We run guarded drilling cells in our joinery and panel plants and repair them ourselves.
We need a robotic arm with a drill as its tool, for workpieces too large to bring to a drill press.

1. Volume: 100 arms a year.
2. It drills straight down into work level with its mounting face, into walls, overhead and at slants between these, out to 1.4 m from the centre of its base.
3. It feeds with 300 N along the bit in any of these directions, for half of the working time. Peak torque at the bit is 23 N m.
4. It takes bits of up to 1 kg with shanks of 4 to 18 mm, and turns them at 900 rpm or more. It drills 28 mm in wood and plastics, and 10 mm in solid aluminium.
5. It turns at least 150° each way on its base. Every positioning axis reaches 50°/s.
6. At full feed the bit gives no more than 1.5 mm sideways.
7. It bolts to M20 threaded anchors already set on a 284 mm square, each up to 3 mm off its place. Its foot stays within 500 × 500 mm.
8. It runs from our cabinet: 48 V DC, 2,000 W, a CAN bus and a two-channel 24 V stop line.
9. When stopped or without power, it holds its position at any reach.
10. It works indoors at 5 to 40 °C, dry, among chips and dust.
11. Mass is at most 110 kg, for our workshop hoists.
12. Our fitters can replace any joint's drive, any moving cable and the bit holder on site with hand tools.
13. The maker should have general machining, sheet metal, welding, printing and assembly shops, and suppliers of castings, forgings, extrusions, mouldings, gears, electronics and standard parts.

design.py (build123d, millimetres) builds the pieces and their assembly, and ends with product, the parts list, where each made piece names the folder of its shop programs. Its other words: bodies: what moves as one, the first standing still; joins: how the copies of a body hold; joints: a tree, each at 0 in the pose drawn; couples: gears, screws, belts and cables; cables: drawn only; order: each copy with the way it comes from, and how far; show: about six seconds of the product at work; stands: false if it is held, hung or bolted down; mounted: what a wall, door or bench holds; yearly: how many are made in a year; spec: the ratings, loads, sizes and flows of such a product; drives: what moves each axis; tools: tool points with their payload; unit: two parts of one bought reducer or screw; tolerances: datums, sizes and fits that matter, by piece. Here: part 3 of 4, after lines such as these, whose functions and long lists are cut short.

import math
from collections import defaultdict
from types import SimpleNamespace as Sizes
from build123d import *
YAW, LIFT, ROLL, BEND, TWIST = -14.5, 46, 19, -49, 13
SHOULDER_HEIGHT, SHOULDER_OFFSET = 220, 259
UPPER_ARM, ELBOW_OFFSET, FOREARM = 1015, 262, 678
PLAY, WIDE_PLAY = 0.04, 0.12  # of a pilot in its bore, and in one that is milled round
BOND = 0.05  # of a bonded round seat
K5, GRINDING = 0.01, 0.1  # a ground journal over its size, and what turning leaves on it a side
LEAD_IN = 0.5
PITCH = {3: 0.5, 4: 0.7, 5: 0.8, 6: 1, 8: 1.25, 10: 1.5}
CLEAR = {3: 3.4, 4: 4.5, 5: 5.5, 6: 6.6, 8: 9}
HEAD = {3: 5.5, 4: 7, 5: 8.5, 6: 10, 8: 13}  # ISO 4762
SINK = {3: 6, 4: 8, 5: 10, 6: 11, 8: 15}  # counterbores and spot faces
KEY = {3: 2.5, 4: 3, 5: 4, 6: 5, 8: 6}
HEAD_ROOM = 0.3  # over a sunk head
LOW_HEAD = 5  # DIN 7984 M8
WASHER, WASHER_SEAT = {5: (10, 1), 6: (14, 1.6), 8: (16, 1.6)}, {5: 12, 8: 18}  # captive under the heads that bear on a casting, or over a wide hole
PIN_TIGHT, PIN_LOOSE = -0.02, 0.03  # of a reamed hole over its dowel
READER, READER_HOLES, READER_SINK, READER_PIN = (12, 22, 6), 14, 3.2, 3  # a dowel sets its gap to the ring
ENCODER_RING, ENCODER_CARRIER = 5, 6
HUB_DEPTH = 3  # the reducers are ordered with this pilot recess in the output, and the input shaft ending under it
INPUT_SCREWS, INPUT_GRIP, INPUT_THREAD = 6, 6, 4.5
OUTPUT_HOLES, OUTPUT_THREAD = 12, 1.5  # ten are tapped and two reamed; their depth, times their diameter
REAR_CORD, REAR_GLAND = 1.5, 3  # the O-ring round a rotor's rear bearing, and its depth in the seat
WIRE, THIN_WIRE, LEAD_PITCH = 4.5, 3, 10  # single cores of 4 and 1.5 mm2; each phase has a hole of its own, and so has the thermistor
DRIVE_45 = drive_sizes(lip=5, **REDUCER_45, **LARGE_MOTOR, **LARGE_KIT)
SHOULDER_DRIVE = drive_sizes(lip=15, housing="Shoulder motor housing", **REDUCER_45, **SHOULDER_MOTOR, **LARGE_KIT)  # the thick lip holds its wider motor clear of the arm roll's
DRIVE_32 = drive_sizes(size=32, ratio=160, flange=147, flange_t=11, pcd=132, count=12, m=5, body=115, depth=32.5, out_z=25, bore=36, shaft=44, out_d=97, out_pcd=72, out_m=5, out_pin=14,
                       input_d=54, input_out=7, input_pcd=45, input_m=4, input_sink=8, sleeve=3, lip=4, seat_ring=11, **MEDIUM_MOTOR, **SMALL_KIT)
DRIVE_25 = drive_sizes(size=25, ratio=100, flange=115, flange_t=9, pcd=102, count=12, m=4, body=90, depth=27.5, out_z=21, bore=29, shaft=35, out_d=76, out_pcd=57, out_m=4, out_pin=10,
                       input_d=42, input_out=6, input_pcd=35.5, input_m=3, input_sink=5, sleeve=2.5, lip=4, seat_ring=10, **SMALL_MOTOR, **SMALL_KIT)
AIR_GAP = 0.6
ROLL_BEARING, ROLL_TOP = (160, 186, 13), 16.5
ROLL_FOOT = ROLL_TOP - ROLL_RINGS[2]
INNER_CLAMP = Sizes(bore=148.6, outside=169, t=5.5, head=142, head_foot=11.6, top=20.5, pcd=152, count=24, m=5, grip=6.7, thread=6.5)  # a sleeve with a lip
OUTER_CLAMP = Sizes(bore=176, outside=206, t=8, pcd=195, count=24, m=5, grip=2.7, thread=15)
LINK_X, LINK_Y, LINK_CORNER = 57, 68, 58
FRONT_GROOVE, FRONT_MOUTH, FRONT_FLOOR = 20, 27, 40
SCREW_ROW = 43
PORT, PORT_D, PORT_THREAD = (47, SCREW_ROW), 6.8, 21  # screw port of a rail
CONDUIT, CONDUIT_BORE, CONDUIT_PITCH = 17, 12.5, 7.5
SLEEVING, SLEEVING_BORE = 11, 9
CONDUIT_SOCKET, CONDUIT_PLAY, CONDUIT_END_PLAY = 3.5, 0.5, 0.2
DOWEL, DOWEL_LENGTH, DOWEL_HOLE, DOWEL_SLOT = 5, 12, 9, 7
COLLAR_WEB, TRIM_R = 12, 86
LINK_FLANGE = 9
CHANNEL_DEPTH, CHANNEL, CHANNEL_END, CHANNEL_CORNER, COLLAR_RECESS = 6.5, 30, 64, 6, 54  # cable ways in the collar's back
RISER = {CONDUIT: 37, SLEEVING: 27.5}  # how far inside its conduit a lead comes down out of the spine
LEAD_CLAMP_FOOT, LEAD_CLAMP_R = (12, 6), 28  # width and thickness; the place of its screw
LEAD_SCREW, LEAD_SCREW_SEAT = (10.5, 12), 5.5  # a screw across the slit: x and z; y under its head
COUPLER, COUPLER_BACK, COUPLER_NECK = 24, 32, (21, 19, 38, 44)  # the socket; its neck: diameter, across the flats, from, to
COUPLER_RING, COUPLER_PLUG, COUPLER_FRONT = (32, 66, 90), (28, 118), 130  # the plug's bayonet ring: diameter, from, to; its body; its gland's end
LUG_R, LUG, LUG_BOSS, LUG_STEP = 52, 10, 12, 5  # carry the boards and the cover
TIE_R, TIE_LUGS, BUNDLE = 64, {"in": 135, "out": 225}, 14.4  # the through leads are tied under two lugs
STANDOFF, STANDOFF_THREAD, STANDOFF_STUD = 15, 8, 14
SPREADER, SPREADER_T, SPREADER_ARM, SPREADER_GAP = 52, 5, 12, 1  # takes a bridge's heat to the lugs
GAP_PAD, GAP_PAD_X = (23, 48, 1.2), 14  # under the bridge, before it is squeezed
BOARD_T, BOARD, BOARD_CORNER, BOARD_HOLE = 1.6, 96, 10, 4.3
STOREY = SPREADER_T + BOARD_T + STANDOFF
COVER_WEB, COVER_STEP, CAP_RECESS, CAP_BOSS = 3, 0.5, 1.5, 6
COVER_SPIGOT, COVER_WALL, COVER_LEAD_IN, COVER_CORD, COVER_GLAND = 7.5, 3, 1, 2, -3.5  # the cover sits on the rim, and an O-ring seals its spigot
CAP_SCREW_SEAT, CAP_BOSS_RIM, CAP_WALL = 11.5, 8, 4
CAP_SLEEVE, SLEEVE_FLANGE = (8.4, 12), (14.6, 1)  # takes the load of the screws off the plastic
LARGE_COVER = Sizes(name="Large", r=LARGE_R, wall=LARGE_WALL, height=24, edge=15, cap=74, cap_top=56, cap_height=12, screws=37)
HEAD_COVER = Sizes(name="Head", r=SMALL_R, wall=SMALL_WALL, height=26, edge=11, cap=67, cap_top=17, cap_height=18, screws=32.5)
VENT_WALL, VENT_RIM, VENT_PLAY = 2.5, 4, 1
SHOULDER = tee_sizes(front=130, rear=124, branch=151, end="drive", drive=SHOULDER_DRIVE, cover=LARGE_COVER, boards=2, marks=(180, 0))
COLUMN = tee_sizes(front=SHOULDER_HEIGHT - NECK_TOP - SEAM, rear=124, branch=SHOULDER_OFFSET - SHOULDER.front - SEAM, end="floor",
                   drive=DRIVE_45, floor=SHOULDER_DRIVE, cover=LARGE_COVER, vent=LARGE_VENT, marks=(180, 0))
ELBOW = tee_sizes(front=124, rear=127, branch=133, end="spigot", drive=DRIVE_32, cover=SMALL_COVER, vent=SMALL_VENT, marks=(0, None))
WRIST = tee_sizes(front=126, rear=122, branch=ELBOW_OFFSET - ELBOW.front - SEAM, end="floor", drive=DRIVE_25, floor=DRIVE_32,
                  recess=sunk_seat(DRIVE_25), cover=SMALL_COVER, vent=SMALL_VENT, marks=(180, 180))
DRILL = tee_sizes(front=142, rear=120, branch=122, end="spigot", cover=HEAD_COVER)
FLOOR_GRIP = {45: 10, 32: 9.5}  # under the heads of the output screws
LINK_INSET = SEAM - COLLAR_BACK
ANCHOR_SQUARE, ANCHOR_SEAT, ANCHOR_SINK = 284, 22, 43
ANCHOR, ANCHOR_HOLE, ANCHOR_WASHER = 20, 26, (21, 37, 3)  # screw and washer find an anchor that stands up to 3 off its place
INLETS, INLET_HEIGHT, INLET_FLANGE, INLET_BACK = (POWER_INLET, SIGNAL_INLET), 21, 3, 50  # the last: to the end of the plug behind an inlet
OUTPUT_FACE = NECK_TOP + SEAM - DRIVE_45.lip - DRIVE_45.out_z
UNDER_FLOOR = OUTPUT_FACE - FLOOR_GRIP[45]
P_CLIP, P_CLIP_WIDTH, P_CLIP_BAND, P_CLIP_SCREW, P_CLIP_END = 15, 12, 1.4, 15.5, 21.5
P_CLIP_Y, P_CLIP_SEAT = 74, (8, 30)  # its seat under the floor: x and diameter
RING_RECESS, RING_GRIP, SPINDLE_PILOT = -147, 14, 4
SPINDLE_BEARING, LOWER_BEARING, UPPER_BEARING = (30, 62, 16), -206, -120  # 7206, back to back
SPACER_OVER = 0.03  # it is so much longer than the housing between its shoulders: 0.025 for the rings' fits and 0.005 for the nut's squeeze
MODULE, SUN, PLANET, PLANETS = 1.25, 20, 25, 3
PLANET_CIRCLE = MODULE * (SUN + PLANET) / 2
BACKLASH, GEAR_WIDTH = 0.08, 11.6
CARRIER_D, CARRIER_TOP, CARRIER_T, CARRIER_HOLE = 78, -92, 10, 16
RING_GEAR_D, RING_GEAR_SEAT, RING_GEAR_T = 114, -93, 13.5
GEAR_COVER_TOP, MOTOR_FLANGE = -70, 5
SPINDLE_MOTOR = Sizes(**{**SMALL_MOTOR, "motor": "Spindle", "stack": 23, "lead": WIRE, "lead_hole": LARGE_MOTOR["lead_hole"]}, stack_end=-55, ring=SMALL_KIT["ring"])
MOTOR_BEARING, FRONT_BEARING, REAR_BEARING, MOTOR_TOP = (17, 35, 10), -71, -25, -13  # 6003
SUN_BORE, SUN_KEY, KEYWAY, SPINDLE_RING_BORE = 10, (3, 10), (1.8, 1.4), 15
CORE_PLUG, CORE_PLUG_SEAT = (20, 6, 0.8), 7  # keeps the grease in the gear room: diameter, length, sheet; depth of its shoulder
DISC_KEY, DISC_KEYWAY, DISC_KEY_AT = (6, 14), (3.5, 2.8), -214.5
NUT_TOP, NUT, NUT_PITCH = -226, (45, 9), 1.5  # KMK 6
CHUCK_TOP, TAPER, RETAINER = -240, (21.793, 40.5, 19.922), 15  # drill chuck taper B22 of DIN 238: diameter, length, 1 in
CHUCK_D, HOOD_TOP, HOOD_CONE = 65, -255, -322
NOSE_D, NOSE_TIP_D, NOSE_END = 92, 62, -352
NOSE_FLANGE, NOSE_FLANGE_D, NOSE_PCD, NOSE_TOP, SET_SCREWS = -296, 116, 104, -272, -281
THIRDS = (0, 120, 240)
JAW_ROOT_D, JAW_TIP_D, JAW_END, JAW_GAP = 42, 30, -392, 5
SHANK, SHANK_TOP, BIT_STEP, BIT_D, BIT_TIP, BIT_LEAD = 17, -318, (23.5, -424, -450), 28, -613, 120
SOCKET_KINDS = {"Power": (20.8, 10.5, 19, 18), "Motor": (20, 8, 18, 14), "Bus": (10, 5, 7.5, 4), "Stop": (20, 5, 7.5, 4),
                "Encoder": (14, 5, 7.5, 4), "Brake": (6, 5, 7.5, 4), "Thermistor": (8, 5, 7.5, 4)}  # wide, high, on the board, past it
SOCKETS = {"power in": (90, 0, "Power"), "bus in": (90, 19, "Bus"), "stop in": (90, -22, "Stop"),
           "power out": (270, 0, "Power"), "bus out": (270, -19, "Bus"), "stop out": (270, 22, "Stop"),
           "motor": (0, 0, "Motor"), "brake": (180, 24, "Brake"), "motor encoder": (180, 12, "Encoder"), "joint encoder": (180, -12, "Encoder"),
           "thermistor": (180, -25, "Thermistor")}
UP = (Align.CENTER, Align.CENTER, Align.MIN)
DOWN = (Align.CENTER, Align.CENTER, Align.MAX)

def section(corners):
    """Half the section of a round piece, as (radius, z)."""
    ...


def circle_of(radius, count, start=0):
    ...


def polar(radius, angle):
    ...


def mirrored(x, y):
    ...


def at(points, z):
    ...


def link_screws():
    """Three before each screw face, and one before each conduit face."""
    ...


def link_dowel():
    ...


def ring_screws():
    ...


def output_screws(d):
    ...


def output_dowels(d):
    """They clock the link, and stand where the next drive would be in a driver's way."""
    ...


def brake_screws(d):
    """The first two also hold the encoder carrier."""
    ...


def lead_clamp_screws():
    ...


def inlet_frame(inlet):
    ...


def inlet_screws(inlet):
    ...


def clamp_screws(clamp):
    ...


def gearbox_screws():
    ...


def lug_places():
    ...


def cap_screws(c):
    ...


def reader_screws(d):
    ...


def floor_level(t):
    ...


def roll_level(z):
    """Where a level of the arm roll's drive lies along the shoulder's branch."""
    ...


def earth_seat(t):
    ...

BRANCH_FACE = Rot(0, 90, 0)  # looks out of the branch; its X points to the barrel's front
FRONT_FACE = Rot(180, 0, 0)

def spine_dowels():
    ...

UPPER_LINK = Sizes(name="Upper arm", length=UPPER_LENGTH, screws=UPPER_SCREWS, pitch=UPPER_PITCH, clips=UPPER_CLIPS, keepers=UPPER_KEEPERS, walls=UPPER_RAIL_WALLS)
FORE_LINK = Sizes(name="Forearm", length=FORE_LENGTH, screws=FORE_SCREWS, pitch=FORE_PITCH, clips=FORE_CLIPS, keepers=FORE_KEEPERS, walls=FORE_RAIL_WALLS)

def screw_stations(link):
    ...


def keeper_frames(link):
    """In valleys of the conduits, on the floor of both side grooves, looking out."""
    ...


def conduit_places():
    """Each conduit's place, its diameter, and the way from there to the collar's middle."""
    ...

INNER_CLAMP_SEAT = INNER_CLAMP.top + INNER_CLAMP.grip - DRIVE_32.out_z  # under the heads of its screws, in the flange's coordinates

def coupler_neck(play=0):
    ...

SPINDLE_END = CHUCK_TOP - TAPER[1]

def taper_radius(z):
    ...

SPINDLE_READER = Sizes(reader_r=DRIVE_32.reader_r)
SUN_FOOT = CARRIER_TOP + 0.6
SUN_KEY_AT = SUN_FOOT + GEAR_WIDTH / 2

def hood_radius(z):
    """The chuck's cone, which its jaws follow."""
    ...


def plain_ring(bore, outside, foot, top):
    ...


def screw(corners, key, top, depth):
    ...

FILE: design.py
def cap_sleeve():
    bore, outside, flange, top = CAP_SLEEVE[0] / 2, CAP_SLEEVE[1] / 2, SLEEVE_FLANGE[0] / 2, CAP_SCREW_SEAT - CAP_BOSS + CAP_RECESS
    with BuildPart() as sleeve:
        revolve(section([(bore, 0), (outside, 0, 0.3), (outside, top - SLEEVE_FLANGE[1]), (flange, top - SLEEVE_FLANGE[1]), (flange, top), (bore, top)]), Axis.Z)
    return sleeve.part


def anchor_screw():
    """M20 x 60 into a threaded sleeve that is bonded in flush and takes 20 to 50 of it; only what stands above the floor is drawn"""
    length = ANCHOR_SEAT + ANCHOR_WASHER[2]
    return screw([(0, -length), (ANCHOR / 2, -length), (ANCHOR / 2, 0), (17, 0), (17, 5.5, -5), (9, 8), (0, 8)], 12, 8, 7)


def set_screw(m, length):
    return screw([(0, -length), (m / 2, -length, m / 10), (m / 2, 0), (0, 0)], m / 2, 0, m * 0.4)


def small_head_screw(m, length):
    return screw([(0, -length), (m / 2, -length, m / 10), (m / 2, 0), (0.75 * m, 0), (0.75 * m, m, m / 10), (0, m)], 2 * m / 3, m, m / 2)


def earth_screw():
    return screw([(0, -9.5), (2, -9.5, 0.4), (2, 0), (4, 0), (4, 0.5), (HEAD[4] / 2, 0.5), (HEAD[4] / 2, 4.5, 0.4), (0, 4.5)], KEY[4], 4.5, 2)


def tapping_screw():
    with BuildPart() as bolt:
        revolve(section([(0, -16), (0.4, -16), (2.1, -12.6), (2.1, 0), (4, 0), (4, 3.4, -1.8), (0, 3.4)]), Axis.Z)
    return bolt.part


def dowel_pin(d, length):
    with BuildPart() as pin:
        revolve(section([(0, 0), (d / 2, 0, d / 10), (d / 2, length, d / 10), (0, length)]), Axis.Z)
    return pin.part


def core_plug():
    """Drawn as it sits, squeezed by its seat."""
    r, length, sheet = CORE_PLUG[0] / 2 + 0.02, *CORE_PLUG[1:]
    with BuildPart() as cup:
        revolve(section([(0, -length), (r, -length, -sheet), (r, 0), (r - sheet, 0), (r - sheet, sheet - length), (0, sheet - length)]), Axis.Z)
    return cup.part


TERMINAL_T, TERMINAL_BARREL, TERMINAL_SLEEVE = 1, 5.6, (8.3, 21.8)  # the sleeve: from, to


def ring_terminal():
    with BuildPart() as terminal:
        with BuildSketch():
            Circle(9.5 / 2)
            Rectangle(TERMINAL_SLEEVE[0] - 0.2, 0.85 * TERMINAL_BARREL, align=(Align.MIN, Align.CENTER))
            Circle(4.3 / 2, mode=Mode.SUBTRACT)
        extrude(amount=TERMINAL_T)
        with BuildSketch(Plane.YZ.offset(TERMINAL_SLEEVE[0] - 0.8)):
            with Locations((0, TERMINAL_BARREL / 2)):
                Circle(TERMINAL_BARREL / 2)
                Circle(TERMINAL_BARREL / 2 - TERMINAL_T, mode=Mode.SUBTRACT)
        extrude(amount=6.2)
    return terminal.part


def terminal_sleeve():
    with BuildPart() as sleeve:
        with BuildSketch(Plane.YZ.offset(TERMINAL_SLEEVE[0])):
            with Locations((0, TERMINAL_BARREL / 2)):
                Circle(6.7 / 2)
                Circle(TERMINAL_BARREL / 2 + 0.03, mode=Mode.SUBTRACT)
        extrude(amount=TERMINAL_SLEEVE[1] - TERMINAL_SLEEVE[0])
    return sleeve.part


def cable_tie():
    """Drawn tight round a lug and the bundle under it, whose axis is X."""
    r, side, top, strap = BUNDLE / 2, LUG / 2 + 0.02, BUNDLE / 2 + LUG + 0.02, 1.3
    touch = polar(r, math.degrees(math.atan2(top, side) - math.acos(r / math.hypot(side, top))))
    with BuildSketch() as loop:
        Circle(r)
        Polygon(touch, (side, top), (-side, top), (-touch[0], touch[1]), align=None)
    with BuildPart() as tie:
        extrude(Plane.YZ * (offset(loop.face(), strap, mode=Mode.PRIVATE) - loop.face()), 4.8 / 2, both=True)
        with Locations((0, 0, -r - strap / 2)):
            Box(7.9, 8, 5.6, align=DOWN)
    return tie.part


def p_clip():
    """Its legs lie on z = 0, and the bundle runs along Y."""
    r, bend = (P_CLIP + P_CLIP_BAND) / 2, 1 + P_CLIP_BAND / 2
    axis, upper = r + P_CLIP_BAND / 2, 1.5 * P_CLIP_BAND + 0.2
    fall = math.degrees(math.asin((axis - upper - bend) / (r + bend)))
    knee = polar(r + bend, fall)[0]
    with BuildPart() as band:
        with BuildLine(Plane.XZ) as path:
            Line((P_CLIP_END, P_CLIP_BAND / 2), (0, P_CLIP_BAND / 2))
            CenterArc((0, axis), r, -90, -270 - fall)
            CenterArc((knee, upper + bend), bend, 180 - fall, 90 + fall)
            Line((knee, upper), (P_CLIP_END, upper))
        with BuildSketch(Plane((P_CLIP_END, 0, P_CLIP_BAND / 2), (0, 1, 0), (-1, 0, 0))):
            Rectangle(P_CLIP_WIDTH, P_CLIP_BAND)
        sweep(path=path.line)
        with Locations((P_CLIP_SCREW, 0)):
            Cylinder(5.3 / 2, 10, mode=Mode.SUBTRACT)
        fillet(band.edges().filter_by(Axis.Z).group_by(Axis.X)[-1], 0.4 * P_CLIP_WIDTH)
    return band.part


NEEDLE_BEARING_BORE = 8  # shaft diameter, inside the needles
NEEDLE_BEARING_OD = 12  # outside diameter, once pressed in
NEEDLE_BEARING_L = 10  # width
NEEDLE_BEARING_NEEDLE = 1.5  # needle diameter
NEEDLE_BEARING_N = 15  # needles
NEEDLE_BEARING_WALL = 0.5  # cup wall


def needle_cup():
    with BuildPart() as cup:
        Cylinder(NEEDLE_BEARING_OD / 2, NEEDLE_BEARING_L)
        fillet(cup.edges().filter_by(GeomType.CIRCLE), 0.8 * NEEDLE_BEARING_WALL)  # drawn and rolled over
        Cylinder(NEEDLE_BEARING_OD / 2 - NEEDLE_BEARING_WALL, NEEDLE_BEARING_L - 2 * NEEDLE_BEARING_WALL, mode=Mode.SUBTRACT)
        Cylinder(NEEDLE_BEARING_BORE / 2 + 0.2 * NEEDLE_BEARING_NEEDLE, NEEDLE_BEARING_L, mode=Mode.SUBTRACT)  # the lips keep the cage in
    return Pos(0, 0, NEEDLE_BEARING_L / 2) * cup.part


def needle_cage():
    middle, room = (NEEDLE_BEARING_BORE + NEEDLE_BEARING_NEEDLE) / 2, NEEDLE_BEARING_L - 2 * NEEDLE_BEARING_WALL
    with BuildPart() as needles:
        Cylinder(middle + 0.25 * NEEDLE_BEARING_NEEDLE, room - 0.2)  # the cage
        Cylinder(middle - 0.2 * NEEDLE_BEARING_NEEDLE, room, mode=Mode.SUBTRACT)
        with PolarLocations(middle, NEEDLE_BEARING_N):
            Cylinder(NEEDLE_BEARING_NEEDLE / 2 - 0.01, room - 0.4 * NEEDLE_BEARING_NEEDLE - 0.6)
    return Pos(0, 0, NEEDLE_BEARING_L / 2) * needles.part


def parallel_key(width, length):
    with BuildPart() as key:
        with BuildSketch():
            SlotOverall(length, width)
        extrude(amount=width)
        chamfer(key.faces().filter_by(Axis.Z).edges(), 0.2)
    return key.part


def standoff():
    undercut = 1.5 * PITCH[4]
    with BuildPart() as post:
        with BuildSketch():
            RegularPolygon(HEAD[4] / 2, 6, major_radius=False, rotation=30)
        extrude(amount=STANDOFF)
        revolve(section([(0, 0), (1.55, 0), (1.55, -undercut), (2, -undercut), (2, -STANDOFF_STUD, 0.4), (0, -STANDOFF_STUD)]), Axis.Z)
        with Locations((0, 0, STANDOFF)):
            Cylinder(4 / 2, STANDOFF_THREAD, align=DOWN, mode=Mode.SUBTRACT)
    return post.part


def lock_nut():
    with BuildPart() as nut:
        add(plain_ring(SPINDLE_BEARING[0], NUT[0], -NUT[1], 0))
        with PolarLocations(NUT[0] / 2, 4):
            Box(4, 5, 3 * NUT[1], mode=Mode.SUBTRACT)
        with BuildSketch(Plane.YZ.rotated((0, 0, 45)).offset(NUT[0] / 2)):  # the socket of its locking screw
            with Locations((0, -NUT[1] / 2)):
                RegularPolygon(KEY[3] / 2, 6, major_radius=False)
        extrude(amount=-2, mode=Mode.SUBTRACT)
    return nut.part


def reducer_housing(d):
    with BuildPart() as case:
        revolve(section([(d.shaft / 2 + 0.45, 5.5 - d.depth), (d.input_d / 2 + 0.45, 5.5 - d.depth), (d.input_d / 2 + 0.45, -d.depth), (d.body / 2 - PLAY / 2, -d.depth, 0.8), (d.body / 2 - PLAY / 2, 0), (d.flange / 2, 0, 0.5), (d.flange / 2, d.flange_t, 0.5), (d.body / 2, d.flange_t),
                         (d.body / 2, d.out_z - 1, 0.8), (d.out_d / 2 + 0.45, d.out_z - 1), (d.out_d / 2 + 0.45, 2), (d.shaft / 2 + 0.45, 2)]), Axis.Z)
        with Locations(circle_of(d.pcd / 2, d.count)):
            Cylinder(CLEAR[d.m] / 2, d.flange_t, align=UP, mode=Mode.SUBTRACT)
    return case.part


def reducer_output(d):
    with BuildPart() as disc:
        revolve(section([(d.shaft / 2 + 0.45, 2.3), (d.out_d / 2, 2.3), (d.out_d / 2, d.out_z, 0.5), (d.hub / 2, d.out_z), (d.hub / 2, d.out_z - HUB_DEPTH), (d.shaft / 2 + 0.45, d.out_z - HUB_DEPTH)]), Axis.Z)
        with Locations(at(output_screws(d), d.out_z)):
            Hole(d.out_m / 2, OUTPUT_THREAD * d.out_m)
        with Locations(at(output_dowels(d), d.out_z)):
            Hole((d.out_m + PIN_LOOSE) / 2, OUTPUT_THREAD * d.out_m)
    return disc.part


def reducer_input(d):
    with BuildPart() as shaft:
        revolve(section([(d.bore / 2, d.input_end), (d.input_d / 2, d.input_end, 0.5), (d.input_d / 2, 5 - d.depth), (d.shaft / 2, 5 - d.depth), (d.shaft / 2, d.out_z - HUB_DEPTH - 1), (d.bore / 2, d.out_z - HUB_DEPTH - 1)]), Axis.Z)
        with Locations(at(circle_of(d.input_pcd / 2, INPUT_SCREWS), d.input_end)):
            Cylinder(d.input_m / 2, INPUT_THREAD, align=UP, mode=Mode.SUBTRACT)
    return shaft.part


def stator(m):
    """z = 0 is the foot of the stack."""
    outer, inner = m.stator / 2 - m.rim, m.gap / 2 + 1.3
    with BuildPart() as ring:
        revolve(section([(m.gap / 2, 0), (inner, 0), (inner, -m.coil, 1.5), (outer, -m.coil, 1.5), (outer, 0), (m.stator / 2, 0), (m.stator / 2, m.stack), (outer, m.stack),
                         (outer, m.stack + m.coil, 1.5), (inner, m.stack + m.coil, 1.5), (inner, m.stack), (m.gap / 2, m.stack)]), Axis.Z)
        for z in (-m.coil, m.stack + m.coil):  # between the coils
            with Locations((0, 0, z)):
                with PolarLocations((outer + inner) / 2, m.slots, start_angle=180 / m.slots + 90):
                    Box(outer - inner + 2, 1.2, 1.5 * m.coil, mode=Mode.SUBTRACT)
    return ring.part


def rotor(m):
    outer = m.gap / 2 - AIR_GAP
    with BuildPart() as ring:
        add(plain_ring(m.rotor_bore, 2 * outer, -2, m.stack + 2))
        with PolarLocations(outer, m.poles):  # between the magnets
            Box(5, 0.6, 3 * m.stack, mode=Mode.SUBTRACT)
    return ring.part


def brake_body(d):
    hub, boss, room = d.seat / 2 + 3, d.bearing[1] / 2 + 3 + PLAY, d.brake_pcd / 2 - 3.5
    with BuildPart() as body:
        revolve(section([(boss, d.wall_end), (d.brake / 2, d.wall_end, 0.5), (d.brake / 2, d.brake_end, 0.5), (hub, d.brake_end), (hub, d.brake_end + 2), (room, d.brake_end + 2),
                         (room, d.brake_end + 4.6), (hub, d.brake_end + 4.6), (hub, d.boss_end - 0.5), (boss, d.boss_end - 0.5)]), Axis.Z)
        with Locations(at(brake_screws(d), d.wall_end)):
            Hole(CLEAR[d.brake_m] / 2, d.brake_length)
    return body.part


def brake_disc(d):
    hub, rim = d.seat / 2 + 2.2, d.brake_pcd / 2 - 4.5
    with BuildPart() as disc:
        revolve(section([(0, d.bearing_end), (hub, d.bearing_end), (hub, d.brake_end + 4.3), (rim, d.brake_end + 4.3), (rim, d.brake_end + 2.3), (hub, d.brake_end + 2.3), (hub, d.ring_top), (0, d.ring_top)]), Axis.Z)
        with BuildSketch(Plane.XY.offset(d.bearing_end)):
            Circle(d.seat / 2 + PLAY)
            Rectangle(2 * d.seat, d.flats + 2 * PLAY, mode=Mode.INTERSECT)
        extrude(amount=d.ring_top - d.bearing_end, mode=Mode.SUBTRACT)
    return disc.part


def encoder_ring(bore, outside):
    return plain_ring(bore + BOND, outside, 0, ENCODER_RING)


def encoder_reader():
    with BuildPart() as head:
        Box(*READER, align=UP)
        with Locations((0, 0, READER[2])):
            with GridLocations(0, READER_HOLES, 1, 2):
                CounterBoreHole(CLEAR[3] / 2, SINK[3] / 2, READER_SINK)
        Hole((READER_PIN + PIN_LOOSE) / 2)
    return head.part


def board_socket(kind):
    """The board's edge is x = 0; a keyed socket and the plug in it are one piece"""
    wide, high, inside, past = SOCKET_KINDS[kind]
    with BuildPart() as pair:
        Box(inside, wide, high, align=(Align.MAX, Align.CENTER, Align.MIN))
        with Locations((0, 0, 0.6)):
            Box(past, wide - 1.5, high - 1.2, align=(Align.MIN, Align.CENTER, Align.MIN))
        with Locations((0, 0, high - 0.6)):  # key
            Box(past, wide / 4, 1.6, align=UP)
    return pair.part


def panel_socket(inlet):
    """A flanged feed-through and the plug that latches on its back are one piece"""
    shell, rear, plug, top = inlet.bore / 2 - 1, inlet.bore / 2 - 0.3, inlet.bore / 2 - 1.5, INLET_FLANGE + 17
    with BuildPart() as socket:
        revolve(section([(0, -INLET_BACK), (plug, -INLET_BACK, 1), (plug, -30), (rear, -30, LEAD_IN), (rear, -18), (plug, -18), (plug, -16), (rear, -16), (rear, 0),
                         (shell, 0), (shell, top, 1), (shell - 2, top), (shell - 2, top - 10), (0, top - 10)]), Axis.Z)
        with BuildSketch():
            RectangleRounded(inlet.flange, inlet.flange, 3)
            with Locations(inlet_screws(inlet)):
                Circle(CLEAR[3] / 2, mode=Mode.SUBTRACT)
        extrude(amount=INLET_FLANGE)
        with Locations((0, 0, top - 10)):
            with PolarLocations(shell / 2 - 0.5, 5):
                Cylinder(shell / 12, 7, align=UP)
    return socket.part


def link_coupler():
    """In a link's coordinates; the drive's socket and the link's plug on it are one piece"""
    socket, (ring, ring_foot, ring_top), (plug, plug_top), (*_, neck_foot, neck_top) = COUPLER / 2, COUPLER_RING, COUPLER_PLUG, COUPLER_NECK
    with BuildPart() as pair:
        revolve(section([(0, neck_top), (socket, neck_top), (socket, ring_foot), (ring / 2, ring_foot, 1), (ring / 2, ring_top, 1), (plug / 2, ring_top), (plug / 2, plug_top, 2),
                         (socket - 1, plug_top), (socket - 1, COUPLER_FRONT, 1), (0, COUPLER_FRONT)]), Axis.Z)
        extrude(coupler_neck(), neck_top - neck_foot)
        with Locations((0, 0, COUPLER_BACK)):
            Cylinder(socket, neck_foot - COUPLER_BACK, align=UP)
    return pair.part


CHUCK_WEB = (SPINDLE_END - 2, SPINDLE_END - 10)  # under the taper; the draw screw bears on it
JACK = 10  # the web's thread: with the draw screw out, an M10 put up between the open jaws pushes the chuck off its taper (6 kN, 12 N m)


def chuck_core():
    (end, seat), bore = CHUCK_WEB, WASHER[6][0] / 2 + 0.5
    with BuildPart() as core:
        revolve(section([(taper_radius(CHUCK_TOP) - K5, CHUCK_TOP), (CHUCK_D / 2 - 2, CHUCK_TOP, 2), (CHUCK_D / 2 - 2, HOOD_TOP + 0.5), (22, HOOD_TOP + 0.5), (22, SHANK_TOP), (bore, SHANK_TOP), (bore, seat),
                         (JACK / 2, seat), (JACK / 2, end), (taper_radius(end) - K5, end)]), Axis.Z)
    return core.part


def jaw_radius(z):
    return JAW_TIP_D / 2 + (z - JAW_END) * (JAW_ROOT_D - JAW_TIP_D) / 2 / (NOSE_END - JAW_END)


def chuck_hood():
    with BuildPart() as hood:
        revolve(section([(22, HOOD_TOP), (CHUCK_D / 2, HOOD_TOP, 1), (CHUCK_D / 2, HOOD_CONE), (hood_radius(NOSE_END + 2), NOSE_END + 2), (jaw_radius(NOSE_END + 2), NOSE_END + 2),
                         (jaw_radius(SHANK_TOP), SHANK_TOP), (22, SHANK_TOP)]), Axis.Z)
    return hood.part


def chuck_jaw():
    with BuildPart() as jaw:
        revolve(section([(0, SHANK_TOP - 4), (jaw_radius(SHANK_TOP - 4), SHANK_TOP - 4), (JAW_TIP_D / 2, JAW_END, 1), (0, JAW_END)]), Axis.Z)
        x = JAW_GAP / 2 / math.sin(math.radians(60))
        with BuildSketch(Plane.XY.offset(JAW_END)):
            Polygon((x, 0), (x + 30, -30 * math.tan(math.radians(60))), (x + 30, 30 * math.tan(math.radians(60))), align=None)
            Circle(SHANK / 2, mode=Mode.SUBTRACT)
        extrude(amount=SHANK_TOP - JAW_END, mode=Mode.INTERSECT)
    return jaw.part


def twist_drill():
    step, neck, body = BIT_STEP
    r, start = BIT_D / 2, body - 12
    with BuildSketch() as flutes:
        with Locations((r * 0.85, 0), (-r * 0.85, 0)):
            Circle(r * 0.62)
    with BuildPart() as bit:
        revolve(section([(0, SHANK_TOP), (SHANK / 2, SHANK_TOP, 1), (SHANK / 2, neck), (step / 2, neck, 2), (step / 2, body), (r, body, 1), (r, BIT_TIP + 12), (0, BIT_TIP)]), Axis.Z)
        length = start - BIT_TIP + 1
        for face in flutes.faces():
            add(Solid.extrude_linear_with_rotation(Pos(0, 0, BIT_TIP - 1) * face, (0, 0, BIT_TIP - 1), (0, 0, length), 360 * length / BIT_LEAD), mode=Mode.SUBTRACT)
    return bit.part


# ================================================================ where the links stand
ARM = Rot(0, 0, YAW)
COLUMN_AT = ARM * Pos(0, 0, SHOULDER_HEIGHT) * Rot(0, 0, -90)
SHOULDER_AT = ARM * Pos(0, -SHOULDER_OFFSET, SHOULDER_HEIGHT) * Rot(0, -LIFT, 0) * Rot(90, 0, 0)
UPPER_AT = SHOULDER_AT * Rot(-ROLL, 0, 0)
ELBOW_AT = UPPER_AT * Pos(UPPER_ARM, 0, 0) * Rot(0, 0, 180)
BENT_AT = UPPER_AT * Pos(UPPER_ARM, 0, -ELBOW_OFFSET) * Rot(0, 0, BEND)
WRIST_AT = BENT_AT * Rot(0, -90, 0)
FORE_AT = BENT_AT * Rot(TWIST - 90, 0, 0)
DRILL_AT = FORE_AT * Pos(FOREARM, 0, 0) * Rot(0, 0, 180)
UPPER_LINK_AT = UPPER_AT * Pos(SHOULDER.branch + LINK_INSET, 0, 0) * BRANCH_FACE
FORE_LINK_AT = FORE_AT * Pos(WRIST.front + LINK_INSET, 0, 0) * BRANCH_FACE
LINK_OUTPUT = Pos(0, 0, -COLLAR_WEB - LINK_FLANGE)


def in_barrel(t):
    return Pos(0, 0, t.seat - t.drive.lip) * FRONT_FACE


def on_floor(t):
    return BRANCH_FACE * Pos(0, 0, floor_level(t)) * FRONT_FACE


ROLL_IN_SHOULDER = BRANCH_FACE * Pos(0, 0, roll_level(0))
# each joint: its drive, where that stands, the face that its output carries, and the bodies of case and output
J1 = Sizes(name="base", d=DRIVE_45, at=COLUMN_AT * in_barrel(COLUMN), out=Pos(0, 0, OUTPUT_FACE) * FRONT_FACE, case="column", output="base")
J2 = Sizes(name="shoulder", d=SHOULDER_DRIVE, at=SHOULDER_AT * in_barrel(SHOULDER), out=COLUMN_AT * on_floor(COLUMN), case="shoulder", output="column")
J3 = Sizes(name="arm roll", d=DRIVE_32, at=SHOULDER_AT * ROLL_IN_SHOULDER, out=UPPER_LINK_AT * LINK_OUTPUT, case="shoulder", output="upper arm")
J4 = Sizes(name="elbow", d=DRIVE_32, at=ELBOW_AT * in_barrel(ELBOW), out=WRIST_AT * on_floor(WRIST), case="upper arm", output="forearm housing")
J5 = Sizes(name="forearm roll", d=DRIVE_25, at=WRIST_AT * in_barrel(WRIST), out=FORE_LINK_AT * LINK_OUTPUT, case="forearm housing", output="forearm")

PLACES, BODIES, JOINS = defaultdict(list), defaultdict(list), []


def put(piece, body, *places):
    """Enters copies of a piece, and gives their names."""
    names = [f"{piece}-{len(PLACES[piece]) + k + 1}" for k in range(len(places))]
    PLACES[piece] += places
    BODIES[body] += names
    return names


def join(how, names, other):
    JOINS.extend([name, other[0], how] for name in names)
    return names


def point(frame, *xyz):
    return [round(v, 3) for v in (frame * Pos(*xyz)).position]


def way(frame, *xyz):
    return [round(v, 6) for v in (frame * Pos(*xyz)).position - frame.position]


def step(names, frame, side, travel):
    """They come from that side of the frame: 1 and -1 along its z, or a direction."""
    return {"put": names, "from": way(frame, *(side if isinstance(side, tuple) else (0, 0, side))), "travel": travel}


def first(names):
    return {"put": names}


def group(name, steps, frame, side, travel):
    return [{"group": name, "steps": steps}, step(["@" + name], frame, side, travel)]


def screws(kind, body, frame, points, z, side, travel=60):
    """A ring of screws whose heads bear at z and look to that side."""
    return step(put(kind, body, *[frame * Pos(x, y, z) * Rot(90 - 90 * side, 0, 0) for x, y in points]), frame, side, travel)


def locked(size, kind="Cap screw"):
    return f"{kind} {size}, thread lock"


# at the flange, the input, the brake, the encoder carrier and the output
DRIVE_SCREWS = {"Large": ("M6x35", "M4x10", "M4x25", "M4x40", "M8x20"), "Shoulder": ("M6x45", "M4x10", "M4x25", "M4x40", "M8x20"),
                "Medium": ("M5x25", "M4x10", "M3x18", "M3x35", "M5x16"), "Small": ("M4x20", "M3x10", "M3x18", "M3x35", "M4x10")}
READER_PINS = {"Joint": 16, "Spindle": 10}


def fit_encoders(j, out, shaft):
    """The rings, the output shaft with its bearing, and the carrier with both readers."""
    d, f, kit = j.d, j.at, j.d.kit
    tube, carrier = join("glue", put(f"Output shaft {d.size}", j.output, out), j.output_copy), put(f"{kit} encoder carrier", j.case, f * Pos(0, 0, d.carrier_end))
    bearing = join("press", put(f"{kit} output shaft bearing inner ring", j.output, out * Pos(0, 0, d.tube_end)), tube)
    bearing += join("glue", put(f"{kit} output shaft bearing outer ring", j.case, f * Pos(0, 0, d.tube_end)), carrier)
    readers = [first(carrier), step(join("press", put("Joint reader pin", j.case, f * Pos(-d.reader_r, 0, d.carrier_end)), carrier), f, 1, 20),
               step(put(f"{kit} joint encoder reader", j.case, f * Pos(-d.reader_r, 0, d.carrier_top)), f, 1, 30),
               step(put(f"{kit} motor encoder reader", j.case, f * Pos(-d.reader_r, 0, d.carrier_top + READER[2])), f, 1, 30),
               screws(locked("M3x14"), j.case, f, reader_screws(d), d.ring_top - READER_SINK, 1)]
    return [step(join("glue", put(f"{kit} motor encoder ring", j.name + " rotor", f * Pos(0, 0, d.shaft_end)), shaft), f, -1, 30), step(tube, f, 1, 180),
            step(join("glue", put(f"{kit} joint encoder ring", j.output, out * Pos(0, 0, d.carrier_top + 1)), tube), f, -1, 30), step(bearing, f, -1, 30),
            step(put(f"{kit} carrier spacer", j.case, *[f * Pos(x, y, d.carrier_top) for x, y in brake_screws(d)[:2]]), f, -1, 30),
            *group(j.name + " readers", readers, f, -1, 30), screws(locked(DRIVE_SCREWS[d.motor][3]), j.case, f, brake_screws(d)[:2], d.carrier_end + d.post_sink, -1),
            step(join("glue", put(f"{kit} cable bush", j.case, f * Pos(0, 0, d.carrier_end)), carrier), f, -1, 30)]


def fit_drive(j):
    """Builds a joint's cartridge, and screws it into its housing."""
    d, f, spin, kit = j.d, j.at, j.name + " rotor", j.d.kit
    flange, hub, brake = map(locked, DRIVE_SCREWS[d.motor][:3])
    if d.input_sink < SINK[d.input_m]:
        hub = hub.replace("Cap", "Small head")
    out, brake_at = j.out * Pos(0, 0, -d.out_z), f * Pos(0, 0, d.wall_end - (DRIVE_45 if d.kit == "Large" else DRIVE_32).wall_end)
    j.case_copy, j.output_copy = put(f"Reducer {d.size} housing", j.case, f), put(f"Reducer {d.size} output", j.output, out)
    j.input_copy = put(f"Reducer {d.size} input shaft", spin, f)
    shaft, can = put(f"Rotor shaft {d.size}", spin, f), put(d.housing, j.case, f)
    j.rotor = join("glue", put(f"{d.motor} motor rotor", spin, f * Pos(0, 0, d.stack_end)), shaft)
    j.stator = join("glue", put(f"{d.motor} motor stator", j.case, f * Pos(0, 0, d.stack_end)), can)
    bearing = join("press", put(f"{kit} rear bearing inner ring", spin, f * Pos(0, 0, d.bearing_end)), shaft)
    bearing += put(f"{kit} rear bearing outer ring", j.case, f * Pos(0, 0, d.bearing_end))
    seal = join("press", put(f"{kit} rear bearing O-ring", j.case, f * Pos(0, 0, d.wall_top - REAR_GLAND)), bearing[1:])
    steps = [first(j.case_copy + j.output_copy + j.input_copy), step(shaft, f, -1, 20),
             screws(hub, spin, f, circle_of(d.input_pcd / 2, INPUT_SCREWS), d.input_end - INPUT_GRIP, -1, 90),
             step(j.rotor, f, -1, 90), step(bearing, f, -1, 60),
             *group(j.name + " stator", [first(can), step(seal, f, 1, 110), step(j.stator, f, 1, 110)], f, -1, 140),
             step(put(f"{kit} brake body", j.case, brake_at) + put(f"{kit} brake disc", spin, brake_at), f, -1, 50),
             screws(brake, j.case, f, brake_screws(d)[2:], d.brake_end, -1), *fit_encoders(j, out, shaft)]
    return [*group(j.name + " drive", steps, f, 1, 170), screws(flange, j.case, f, circle_of(d.pcd / 2, d.count), d.flange_t, 1)]


def fit_on_output(j, host, travel):
    """The piece that an output carries takes both dowels on the bench, with an anvil under its back. They slide into the reducer, so no press loads its bearing."""
    pins = put(f"Output dowel {j.d.size}", j.output, *[j.out * Pos(x, y, -j.d.out_pin / 2) for x, y in output_dowels(j.d)])
    return group(host[0].lower(), [first(host), step(join("press", pins, host), j.out, -1, 60)], j.out, 1, travel)


def floor_screws(j):
    return screws(locked(DRIVE_SCREWS[j.d.motor][4], "Washer screw"), j.output, j.out, output_screws(j.d), FLOOR_GRIP[j.d.size], 1, 250)


def fit_seam(kind, body, frame, host):
    """A felt ring on the face z = 0 of the frame."""
    return step(join("glue", put(kind + " seam ring", body, frame), host), frame, 1, 50)


def flange_screws(j, size):
    return screws(locked(size), j.output, j.out, output_screws(j.d), LINK_FLANGE - j.d.out_m - HEAD_ROOM, 1)


def fit_roll_flange():
    """The flange takes its bearing on the bench; the outer ring is clamped last, where it has found the reducer's axis. Gives the flange, that clamp and the steps."""
    f, out = J3.at, J3.out * Pos(0, 0, -DRIVE_32.out_z)
    flange, clamp = put("Upper arm flange", J3.output, J3.out), put("Outer clamp ring", J3.case, f * Pos(0, 0, ROLL_TOP))
    bearing = put("Roll bearing inner ring", J3.output, out * Pos(0, 0, ROLL_FOOT)) + put("Roll bearing outer ring", J3.case, f * Pos(0, 0, ROLL_FOOT))
    bench = [first(join("press", put("Inner clamp ring", J3.output, out), flange)), step(bearing, f, 1, 30), *fit_on_output(J3, flange, 30),
             screws(locked("M5x12", "Clamp screw"), J3.output, J3.out, clamp_screws(INNER_CLAMP), INNER_CLAMP_SEAT, 1)]
    return flange, clamp, [*group("roll flange", bench, f, 1, 50), flange_screws(J3, "M5x10"), step(clamp, f, 1, 30),
                           screws(locked("M5x16", "Clamp screw"), J3.case, f, clamp_screws(OUTER_CLAMP), ROLL_TOP + OUTER_CLAMP.grip, 1)]

def fit_lead_clamp(j, f):
    """The halves are drawn shut round the drive's leads and their socket, with the joint in the middle of its range, and then screwed down."""
    halves = (f, f * Rot(0, 0, 180))
    shells = put("Lead clamp", j.output, *halves)
    steps = [first(shells[1:]), step(join("clamp", put("Link coupler", j.output, f), shells), f, (0, 1, 0), 40), step(shells[:1], f, (0, 1, 0), 40),
             *[screws("Tapping screw 4.2x16", j.output, half * Rot(-90, 0, 0), [(LEAD_SCREW[0], -LEAD_SCREW[1])], LEAD_SCREW_SEAT, 1) for half in halves]]
    return [*group(j.name + " lead clamp", steps, f, 1, 40), screws(locked("M4x12"), j.output, f, lead_clamp_screws(), LEAD_CLAMP_FOOT[1] - COLLAR_WEB, 1, 160)]


def far_end(link, frame):
    return frame * Pos(0, 0, link.length) * FRONT_FACE


def fit_dowel(body, collar_at, host):
    return step(join("press", put("Dowel pin", body, collar_at * Pos(*link_dowel(), -COLLAR_WEB - DOWEL_LENGTH + 4.5)), host), collar_at, 1, 30)


def build_link(link, body, f, collar_kinds):
    """Each rail goes on with slow epoxy, and is drawn down on both collars before it is screwed to the spine, so that their ends lie level. The link is wired
    and tested on the bench. It is held 200 off its flange while its plug, drawn out of the spine on its loop, is locked on the socket by hand."""
    ends, halves = (f, far_end(link, f)), (f, f * Rot(0, 0, 180))
    core = put(link.name + " spine", body, f)
    link.collars = [put(kind + " collar", body, end) for end, kind in zip(ends, collar_kinds)]
    dowels = lambda end: step(join("press", put("Dowel pin", body, *[end * Pos(x, y, -4.5) for x, y in spine_dowels()]), core), end, -1, 30)
    end_screws = lambda end: screws(locked("M8x25", "Low head screw"), body, end, mirrored(*PORT), LOW_HEAD + HEAD_ROOM - COLLAR_WEB, -1)
    steps = [first(core), dowels(f), step(link.collars[0], f, -1, 30)]
    steps += [{"put": join("glue", put(link.name + " rail", body, half, far_end(link, half)), core), "path": [way(half, 0, 0, 5), way(half, 100, 0, 0)]} for half in halves]
    steps.append(end_screws(f))
    for piece, size in (("conduit", CONDUIT), ("signal conduit", SLEEVING)):
        tubes = put(f"{link.name} {piece}", body, *[f * Pos(x, y, CONDUIT_END_PLAY - CONDUIT_SOCKET) for (x, y), d, _ in conduit_places() if d == size])
        steps.append(step(tubes, f, 1, link.length + 20))
    steps += [dowels(ends[1]), step(link.collars[1], ends[1], -1, 30), end_screws(ends[1])]
    for half in halves:
        steps.append(step(put(locked("M8x50", "Button screw"), body, *[half * Pos(LINK_X, y, z) * BRANCH_FACE for z in screw_stations(link) for y in (SCREW_ROW, -SCREW_ROW)]), half, (1, 0, 0), 70))
    steps.append(step(join("snap", put("Conduit clip", body, *[f * Pos(-FRONT_FLOOR, 0, link.length / 2 + z) * Rot(0, -90, 0) for z in link.clips]), core), f, (-1, 0, 0), 40))
    steps += [step(join("snap", put("Conduit keeper", body, *[f * place for place in row]), core), f * row[0], 1, 40) for row in keeper_frames(link)]
    steps += [{"put": join("glue", put("Conduit boot", body, end), core), "path": [way(end, 0, 0, 2), way(end, -80, 0, 0)]} for end in ends]
    return group(link.name.lower() + " link", steps, f, 1, 200)


def close_collar(body, f, collar_copy, screw_size):
    sides = {0: link_screws()[:3], 90: link_screws()[3:4], 180: link_screws()[4:7], 270: link_screws()[7:]}
    steps = [{"put": put(locked(screw_size), body, *[f * Pos(x, y, -6 - HEAD_ROOM) for x, y in places]), "path": [way(f, 0, 0, 30), way(f, *polar(100, side), 0)]} for side, places in sides.items()]
    for half in (f, f * Rot(0, 0, 180)):  # the trims stick on removable tape, and are pulled off to reach these screws
        steps.append({"put": join("glue", put("Collar trim", body, half), collar_copy), "path": [way(half, 0, 0, 4), way(half, 100, 0, 0)]})
    return steps


def board_frames(t):
    """In the housing's coordinates; the shoulder's second board stands on the first."""
    return [Pos(0, 0, t.lug + SPREADER_T + k * STOREY) for k in range(t.boards)]


def lead_ends(t):
    return ("in",) if t is DRILL else ("in", "out")


def earth_ring(t, end):
    """The two rings lie on each other, and point off the lug to either side."""
    return earth_seat(t) * (Rot(0, 0, 115) if end == "in" else Pos(0, 0, TERMINAL_T) * Rot(0, 0, -115))


def tie_frame(t, end):
    return Rot(0, 0, TIE_LUGS[end]) * Pos(TIE_R, 0, t.bar - LUG - BUNDLE / 2)


def close_housing(t, body, f, host):
    """Ties and earth leads, boards on their heat spreaders, cover, cap and vent."""
    c, lugs, ends = t.cover, lug_places(), lead_ends(t)
    steps = [{"put": join("tie", put("Cable tie", body, *[f * tie_frame(t, end) for end in ends]), host), "in_place": "tied"}]
    steps += [step([name for part in ("ring", "sleeve") for name in put("Earth terminal " + part, body, f * earth_ring(t, end))], f, 1, 60) for end in ends]
    steps.append(screws("Earth screw", body, f * earth_seat(t), [(0, 0)], len(ends) * TERMINAL_T, 1))
    for board_at in (f * b for b in board_frames(t)):
        spreader, board = put("Heat spreader", body, board_at * Pos(0, 0, -SPREADER_T)), put("Drive board", body, board_at)
        pad = join("glue", put("Gap pad", body, board_at * Pos(GAP_PAD_X, 0, -SPREADER_GAP)), spreader)
        steps += group(spreader[0].lower(), [first(spreader), step(pad, f, 1, 20)], f, 1, 60)
        sockets = [name for side, along, kind in SOCKETS.values() for name in put(kind + " socket", body, board_at * Rot(0, 0, side) * Pos(BOARD / 2, along, BOARD_T))]
        # the standoffs get a stronger thread lock than the cover's screws, so that they stay when it is taken off
        steps += [*group(board[0].lower(), [first(board), step(join("solder", sockets, board), f, 1, 20)], f, 1, 60), screws("Standoff", body, board_at, lugs, BOARD_T, 1)]
    top, dish = f * Pos(0, 0, t.rear + c.height), put(c.name + " cover", body, f * Pos(0, 0, t.rear))
    seal = put(("Large" if c is LARGE_COVER else "Small") + " cover O-ring", body, f * Pos(0, 0, t.rear + COVER_GLAND))
    steps += [*group(dish[0].lower(), [first(dish), step(seal, f, -1, 20)], f, 1, 50), screws(locked("M4x10", "Countersunk screw"), body, top, lugs, -CAP_RECESS, 1),
              step(put(c.name + " cap", body, top * Rot(0, 0, 90 * (c is HEAD_COVER))), f, 1, 30), screws("Cap sleeve", body, top, cap_screws(c), CAP_BOSS - CAP_RECESS, 1),
              screws(locked("M8x16", "Button screw"), body, top, cap_screws(c), CAP_SCREW_SEAT, 1)]
    if t.vent:
        hood = join("snap", put(t.vent.name + " vent", body, f), host)
        pad = join("glue", put("Vent filter", body, f * Pos(VENT_WALL - t.vent.top, 0, t.vent.shift) * Rot(90, 90, 0)), hood)
        steps += group(hood[0].lower(), [first(hood), step(pad, f, (1, 0, 0), 50)], f, (-1, 0, 0), 60)
    return steps


def planet_frames():
    """Each planet is turned into mesh with the sun, whose first tooth lies on +X."""
    return [DRILL_AT * Rot(0, 0, a) * Pos(PLANET_CIRCLE, 0, CARRIER_TOP + 0.2) * Rot(0, 0, a * SUN / PLANET) for a in (360 * k / PLANETS for k in range(PLANETS))]


def fit_spindle(host):
    f, m, case = DRILL_AT, SPINDLE_MOTOR, "forearm"
    nose, shaft = put("Spindle housing", case, f), put("Spindle", "spindle", f)

    def bearing(kind, body, z, journal, bore, how="press"):
        return join("press", put(kind + " inner ring", body, f * Pos(0, 0, z)), journal) + join(how, put(kind + " outer ring", case, f * Pos(0, 0, z)), bore)

    steps = [first(nose), step(bearing("Spindle bearing", "spindle", UPPER_BEARING, shaft, nose), f, 1, 50),
             step(put("Bearing spacer", "spindle", f * Pos(0, 0, LOWER_BEARING + SPINDLE_BEARING[2] - SPACER_OVER / 2)), f, -1, 100), step(bearing("Spindle bearing", "spindle", LOWER_BEARING, shaft, nose), f, -1, 50),
             *group("spindle", [first(shaft), step(join("press", put("Core plug", "spindle", f * Pos(0, 0, CARRIER_TOP - CORE_PLUG_SEAT + CORE_PLUG[1])), shaft), f, 1, 20),
                                step(join("press", put("Planet pin", "spindle", *[f * Pos(x, y, CARRIER_TOP - CARRIER_T) for x, y in circle_of(PLANET_CIRCLE, PLANETS)]), shaft), f, 1, 20)], f, 1, 210),
             {"put": put("Disc key", "spindle", f * Pos(SPINDLE_BEARING[0] / 2 - DISC_KEYWAY[0], 0, DISC_KEY_AT) * BRANCH_FACE), "path": [way(f, 10, 0, 0), way(f, 0, 0, -120)]},
             step(put("Spindle disc", "spindle", f), f, -1, 130), step(put("Lock nut", "spindle", f * Pos(0, 0, NUT_TOP)), f, -1, 110),
             step(put("Ring gear", case, f * Pos(0, 0, RING_GEAR_SEAT)), f, 1, 30)]
    for k, planet_at in enumerate(planet_frames(), 1):  # gears and needles are packed with grease
        planet = put("Planet gear", f"planet {k}", planet_at)
        cup_at = planet_at * Pos(0, 0, (GEAR_WIDTH - NEEDLE_BEARING_L) / 2)
        needles = join("press", put("Needle bearing cup", f"planet {k}", cup_at), planet) + put("Needle bearing needles", f"planet {k}", cup_at)
        steps += group(f"planet {k}", [first(planet), step(needles, f, 1, 20)], f, 1, 30)
    rotor_shaft_copy, can, shield = put("Spindle rotor shaft", "spindle rotor", f), put("Spindle motor housing", case, f), put("Gear cover", case, f)
    motor = [first(rotor_shaft_copy), step(join("glue", put("Spindle motor rotor", "spindle rotor", f * Pos(0, 0, m.stack_end)), rotor_shaft_copy), f, 1, 70),
             step(bearing("Motor bearing", "spindle rotor", FRONT_BEARING, rotor_shaft_copy, shield), f, -1, 50), step(bearing("Motor bearing", "spindle rotor", REAR_BEARING, rotor_shaft_copy, can, "glue"), f, 1, 40),
             step(shield, f, -1, 50), step(put("Sun key", "spindle rotor", f * Pos(SUN_BORE / 2 - KEYWAY[0], 0, SUN_KEY_AT) * BRANCH_FACE), f, (1, 0, 0), 20),
             step(join("press", put("Sun gear", "spindle rotor", f * Pos(0, 0, SUN_FOOT)), rotor_shaft_copy), f, -1, 30),
             *group("spindle stator", [first(can), step(join("glue", put("Spindle motor stator", case, f * Pos(0, 0, m.stack_end)), can), f, -1, 60)], f, 1, 80),
             step(join("glue", put("Spindle encoder ring", "spindle rotor", f * Pos(0, 0, MOTOR_TOP + 0.5)), rotor_shaft_copy), f, 1, 20),
             step(join("press", put("Spindle reader pin", case, f * Pos(-SPINDLE_READER.reader_r, 0, MOTOR_TOP - READER_PINS["Spindle"] / 2)), can), f, 1, 20),
             step(put("Spindle encoder reader", case, f * Pos(-SPINDLE_READER.reader_r, 0, MOTOR_TOP)), f, 1, 20),
             screws(locked("M3x12"), case, f, reader_screws(SPINDLE_READER), MOTOR_TOP + READER[2] - READER_SINK, 1)]
    steps += [*group("spindle motor", motor, f, 1, 40), screws(locked("M5x40"), case, f, gearbox_screws(), GEAR_COVER_TOP + MOTOR_FLANGE, 1, 110)]
    jaws = put("Chuck jaw", "spindle", *[f * Rot(0, 0, a - 20) for a in THIRDS])
    chuck = [first(join("press", put("Chuck core", "spindle", f), shaft) + put("Chuck hood", "spindle", f) + jaws), step(put("Chuck nose", "spindle", f), f, -1, 140),
             *[step(put(locked("M6x8", "Set screw"), "spindle", f * Rot(0, 0, a) * Pos(CHUCK_D / 2 + 8, 0, SET_SCREWS) * BRANCH_FACE), f, (*polar(1, a), 0), 30) for a in THIRDS]]
    # the sleeve passes over the nose's cone and stops under its flange
    chuck += [step(put("Chuck sleeve", "spindle", f), f, -1, 240), screws("Tapping screw 4.2x16", "spindle", f, circle_of(NOSE_PCD / 2, 4, 45), NOSE_FLANGE + 4, 1, 150)]
    bit = put("Twist drill", "spindle", f)
    join("clamp", jaws, bit)
    return [fit_seam("Small", case, f * Pos(0, 0, -DRILL.front) * FRONT_FACE, host), *group("spindle cartridge", steps, f, -1, 160),
            screws(locked("M6x25"), case, f, ring_screws(), -DRILL.front - RING_GRIP, -1), *group("chuck", chuck, f, -1, 120),
            # It draws the chuck onto the taper, which then holds ten times the spindle's peak torque. Jacked off again, the chuck takes nose and sleeve
            # with it, and lays open their screws and those of the cartridge.
            screws(locked("M6x20", "Washer screw"), "spindle", f, [(0, 0)], CHUCK_WEB[1], -1, 160),
            step(bit, f, -1, 100)]


def assemble():
    """Places every copy, in the order in which the robot is built."""
    floor = Location()
    base, column, shoulder = put("Base plate", "base", floor), put("Column housing", "column", COLUMN_AT), put("Shoulder housing", "shoulder", SHOULDER_AT)
    elbow, wrist, drill = put("Elbow housing", "upper arm", ELBOW_AT), put("Forearm housing", "forearm housing", WRIST_AT), put("Drill housing", "forearm", DRILL_AT)
    front = lambda f, t: f * Pos(0, 0, -t.front) * FRONT_FACE
    branch = lambda f, t: f * BRANCH_FACE * Pos(0, 0, t.branch)
    # the leads' plugs come down through the plate's pilot bore, and are pushed onto the inlets from the open underside before the clip holds the leads
    inlets = [entry for inlet in INLETS for f in [inlet_frame(inlet)]
              for entry in (step(put(inlet.name + " inlet", "base", f), f, 1, 70), screws(locked("M3x12"), "base", f, inlet_screws(inlet), INLET_FLANGE, 1))]
    clip = Pos(0, P_CLIP_Y, UNDER_FLOOR) * FRONT_FACE
    turret = [first(shoulder), *fit_drive(J2), fit_seam("Joint", "shoulder", front(SHOULDER_AT, SHOULDER), shoulder), *fit_on_output(J2, column, 60), floor_screws(J2),
              *fit_drive(J1), fit_seam("Joint", "column", front(COLUMN_AT, COLUMN), column), *fit_on_output(J1, base, 60), floor_screws(J1), *inlets,
              step(put("P-clip", "base", clip), clip, 1, 40), screws(locked("M5x10", "Button screw"), "base", clip, [(P_CLIP_SCREW, 0)], 2 * P_CLIP_BAND + 0.2, 1)]
    anchors = mirrored(ANCHOR_SQUARE / 2, ANCHOR_SQUARE / 2)
    order = group("turret", turret, floor, 1, 40)
    for x, y in anchors:
        order += [{"put": put(piece, "base", Pos(x, y, z)), "path": [[0, 0, 35], [x, 0, 0]]} for piece, z in (("Anchor washer", ANCHOR_SEAT), ("Anchor screw", ANCHOR_SEAT + ANCHOR_WASHER[2]))]
    order += fit_drive(J3)
    flange, outer_clamp, steps = fit_roll_flange()
    order += [*steps, fit_seam("Large", "shoulder", branch(SHOULDER_AT, SHOULDER), outer_clamp), fit_dowel("upper arm", UPPER_LINK_AT, flange), *fit_lead_clamp(J3, UPPER_LINK_AT),
              *build_link(UPPER_LINK, "upper arm", UPPER_LINK_AT, ("Large", "Small")), *close_collar("upper arm", UPPER_LINK_AT, UPPER_LINK.collars[0], "M6x14")]
    end = far_end(UPPER_LINK, UPPER_LINK_AT)
    order += [*group("elbow housing", [first(elbow), fit_seam("Small", "upper arm", branch(ELBOW_AT, ELBOW), elbow), fit_dowel("upper arm", end, elbow)], end, -1, 40),
              *close_collar("upper arm", end, UPPER_LINK.collars[1], "M6x20"), *fit_drive(J4), fit_seam("Small", "upper arm", front(ELBOW_AT, ELBOW), elbow),
              *fit_on_output(J4, wrist, 60), floor_screws(J4), *fit_drive(J5)]
    flange = put("Forearm flange", J5.output, J5.out)
    order += [*fit_on_output(J5, flange, 30), flange_screws(J5, "M4x10"), fit_seam("Small", "forearm housing", front(WRIST_AT, WRIST), wrist), fit_dowel("forearm", FORE_LINK_AT, flange),
              *fit_lead_clamp(J5, FORE_LINK_AT), *build_link(FORE_LINK, "forearm", FORE_LINK_AT, ("Small", "Small")), *close_collar("forearm", FORE_LINK_AT, FORE_LINK.collars[0], "M6x14")]
    end = far_end(FORE_LINK, FORE_LINK_AT)
    order += [*group("drill housing", [first(drill), fit_seam("Small", "forearm", branch(DRILL_AT, DRILL), drill), fit_dowel("forearm", end, drill)], end, -1, 40),
              *close_collar("forearm", end, FORE_LINK.collars[1], "M6x20"), *fit_spindle(drill)]
    for t, body, f, host in ((COLUMN, "column", COLUMN_AT, column), (SHOULDER, "shoulder", SHOULDER_AT, shoulder), (ELBOW, "upper arm", ELBOW_AT, elbow),
                             (WRIST, "forearm housing", WRIST_AT, wrist), (DRILL, "forearm", DRILL_AT, drill)):
        order += close_housing(t, body, f, host)
    return order


ORDER = assemble()


# ================================================================ harness
def cable(d, finish, corners):
    """Through corners (body, frame, point), each rounded to three diameters."""
    points, radius = [Vector(point(f, *p)) for _, f, p in corners], 3 * d + 0.5
    entry = lambda k, p, heading: [corners[k][0], [round(v, 2) for v in p], [round(v, 4) for v in heading]]
    through = [entry(0, points[0], (points[1] - points[0]).normalized())]
    for k in range(1, len(points) - 1):
        before, after = (points[k] - points[k - 1]).normalized(), (points[k + 1] - points[k]).normalized()
        reach = radius * math.tan(math.radians(before.get_angle(after)) / 2)
        through += [entry(k, points[k] - before * reach, before), entry(k, points[k] + after * reach, after)] if reach > 0.3 else [entry(k, points[k], after)]
    return {"d": d, "finish": finish, "through": through + [entry(-1, points[-1], (points[-1] - points[-2]).normalized())]}


UNDER_BOARD, LEG = 36, 81.5  # leads cross under the board and its lugs at this depth, and rise beside it at this radius
UNDER_LUGS = 22  # the same depth for a drive's own leads
LOOP_TOP, LOOP_SPAN = 200, 38  # from a link's plug its leads turn round inside the spine; this loop pays out 340
SQUEEZED = 0.88  # the leads' places in a lead clamp, against those in a hollow shaft
# The seven through leads: colour, place in a hollow shaft, conduit, socket, and place in that socket.
# Each cartridge and each link gets its leads and plugs on the bench; the plugs pass through the pilot bores, and a link plugs into its drive.
# The crimp contacts unlatch from the couplers' sockets and the inlets' plugs, so that those leads can be drawn out through their shafts.
# They are loose, fine-stranded torsion cores, held on both sides of every joint, and no plug lies in a twisted length. At a roll joint 170 degrees spread over
# 300 of free lead; the outer ones need 0.7 more length for that, which their bends in the housing give.
LEADS = [("red rubber", (2.4, 4.2), 0, "power", (3.2, 5.2)), ("red rubber", (-2.4, 4.2), 1, "power", (7.7, 5.2)), ("black rubber", (-2.4, -4.2), 2, "power", (-3.2, 5.2)),
         ("black rubber", (2.4, -4.2), 3, "power", (-7.7, 5.2)), ("#7b3fa0 rubber", (-4.8, 0), 4, "bus", (0, 2.8)), ("yellow rubber", (0, 0), 5, "stop", (0, 2.8)),
         ("#9ab82e rubber", (4.8, 0), 0, "earth", None)]


def to_socket(t, socket, pin=(0, 2.8), board=0, under=UNDER_BOARD):
    """In a housing's coordinates: from under the board, up beside it and into a socket."""
    (side, along, kind), leg = SOCKETS[socket], LEG + 5 * board
    z = board_frames(t)[board].position.Z + BOARD_T + pin[1]
    return [point(Rot(0, 0, side), r, along + pin[0], level) for r, level in ((leg, t.lug - under), (leg, z), (BOARD / 2 + SOCKET_KINDS[kind][3], z))]


def to_earth(t, end):
    corner, mouth = (point(earth_ring(t, end), TERMINAL_SLEEVE[1] + run, 0, TERMINAL_BARREL / 2) for run in (20, 0))
    low = t.lug - UNDER_BOARD
    return [(0, -LEG, low)] * (end == "out") + [(*corner[:2], low), corner, mouth]


def through_tie(t, end, lane, start):
    """From over start, out under a lug."""
    inner, outer = (point(tie_frame(t, end), run, *lane) for run in (-20, 22))
    return [(*start[:2], inner[2]), inner, outer]


def straight_to(t, socket, start, pin, board=0):
    return [(*start[:2], t.lug - UNDER_LUGS), *to_socket(t, socket, pin, board, UNDER_LUGS)]


def along_link(link, f, lane, conduit, aside):
    """From the link's plug round in the spine, down to the collar's cable way, and along a conduit to the far collar."""
    (x, y), size, (dx, dy) = conduit_places()[conduit]
    level, top, riser = CHANNEL_DEPTH / 2 - COLLAR_WEB, LOOP_TOP + WIRE * conduit, RISER[size] - aside - 1
    runs = ((riser + LOOP_SPAN, top), (riser, top), (riser, level), (aside, level), (aside, link.length / 2), (aside, link.length + COLLAR_WEB))
    return [(f, (*lane, COUPLER_FRONT)), (f, (*lane, COUPLER_FRONT + 8)), *[(f, (x + run * dx, y + run * dy, z)) for run, z in runs]]


def seen_from(frame, other, p):
    return point(frame.inverse() * other, *p)
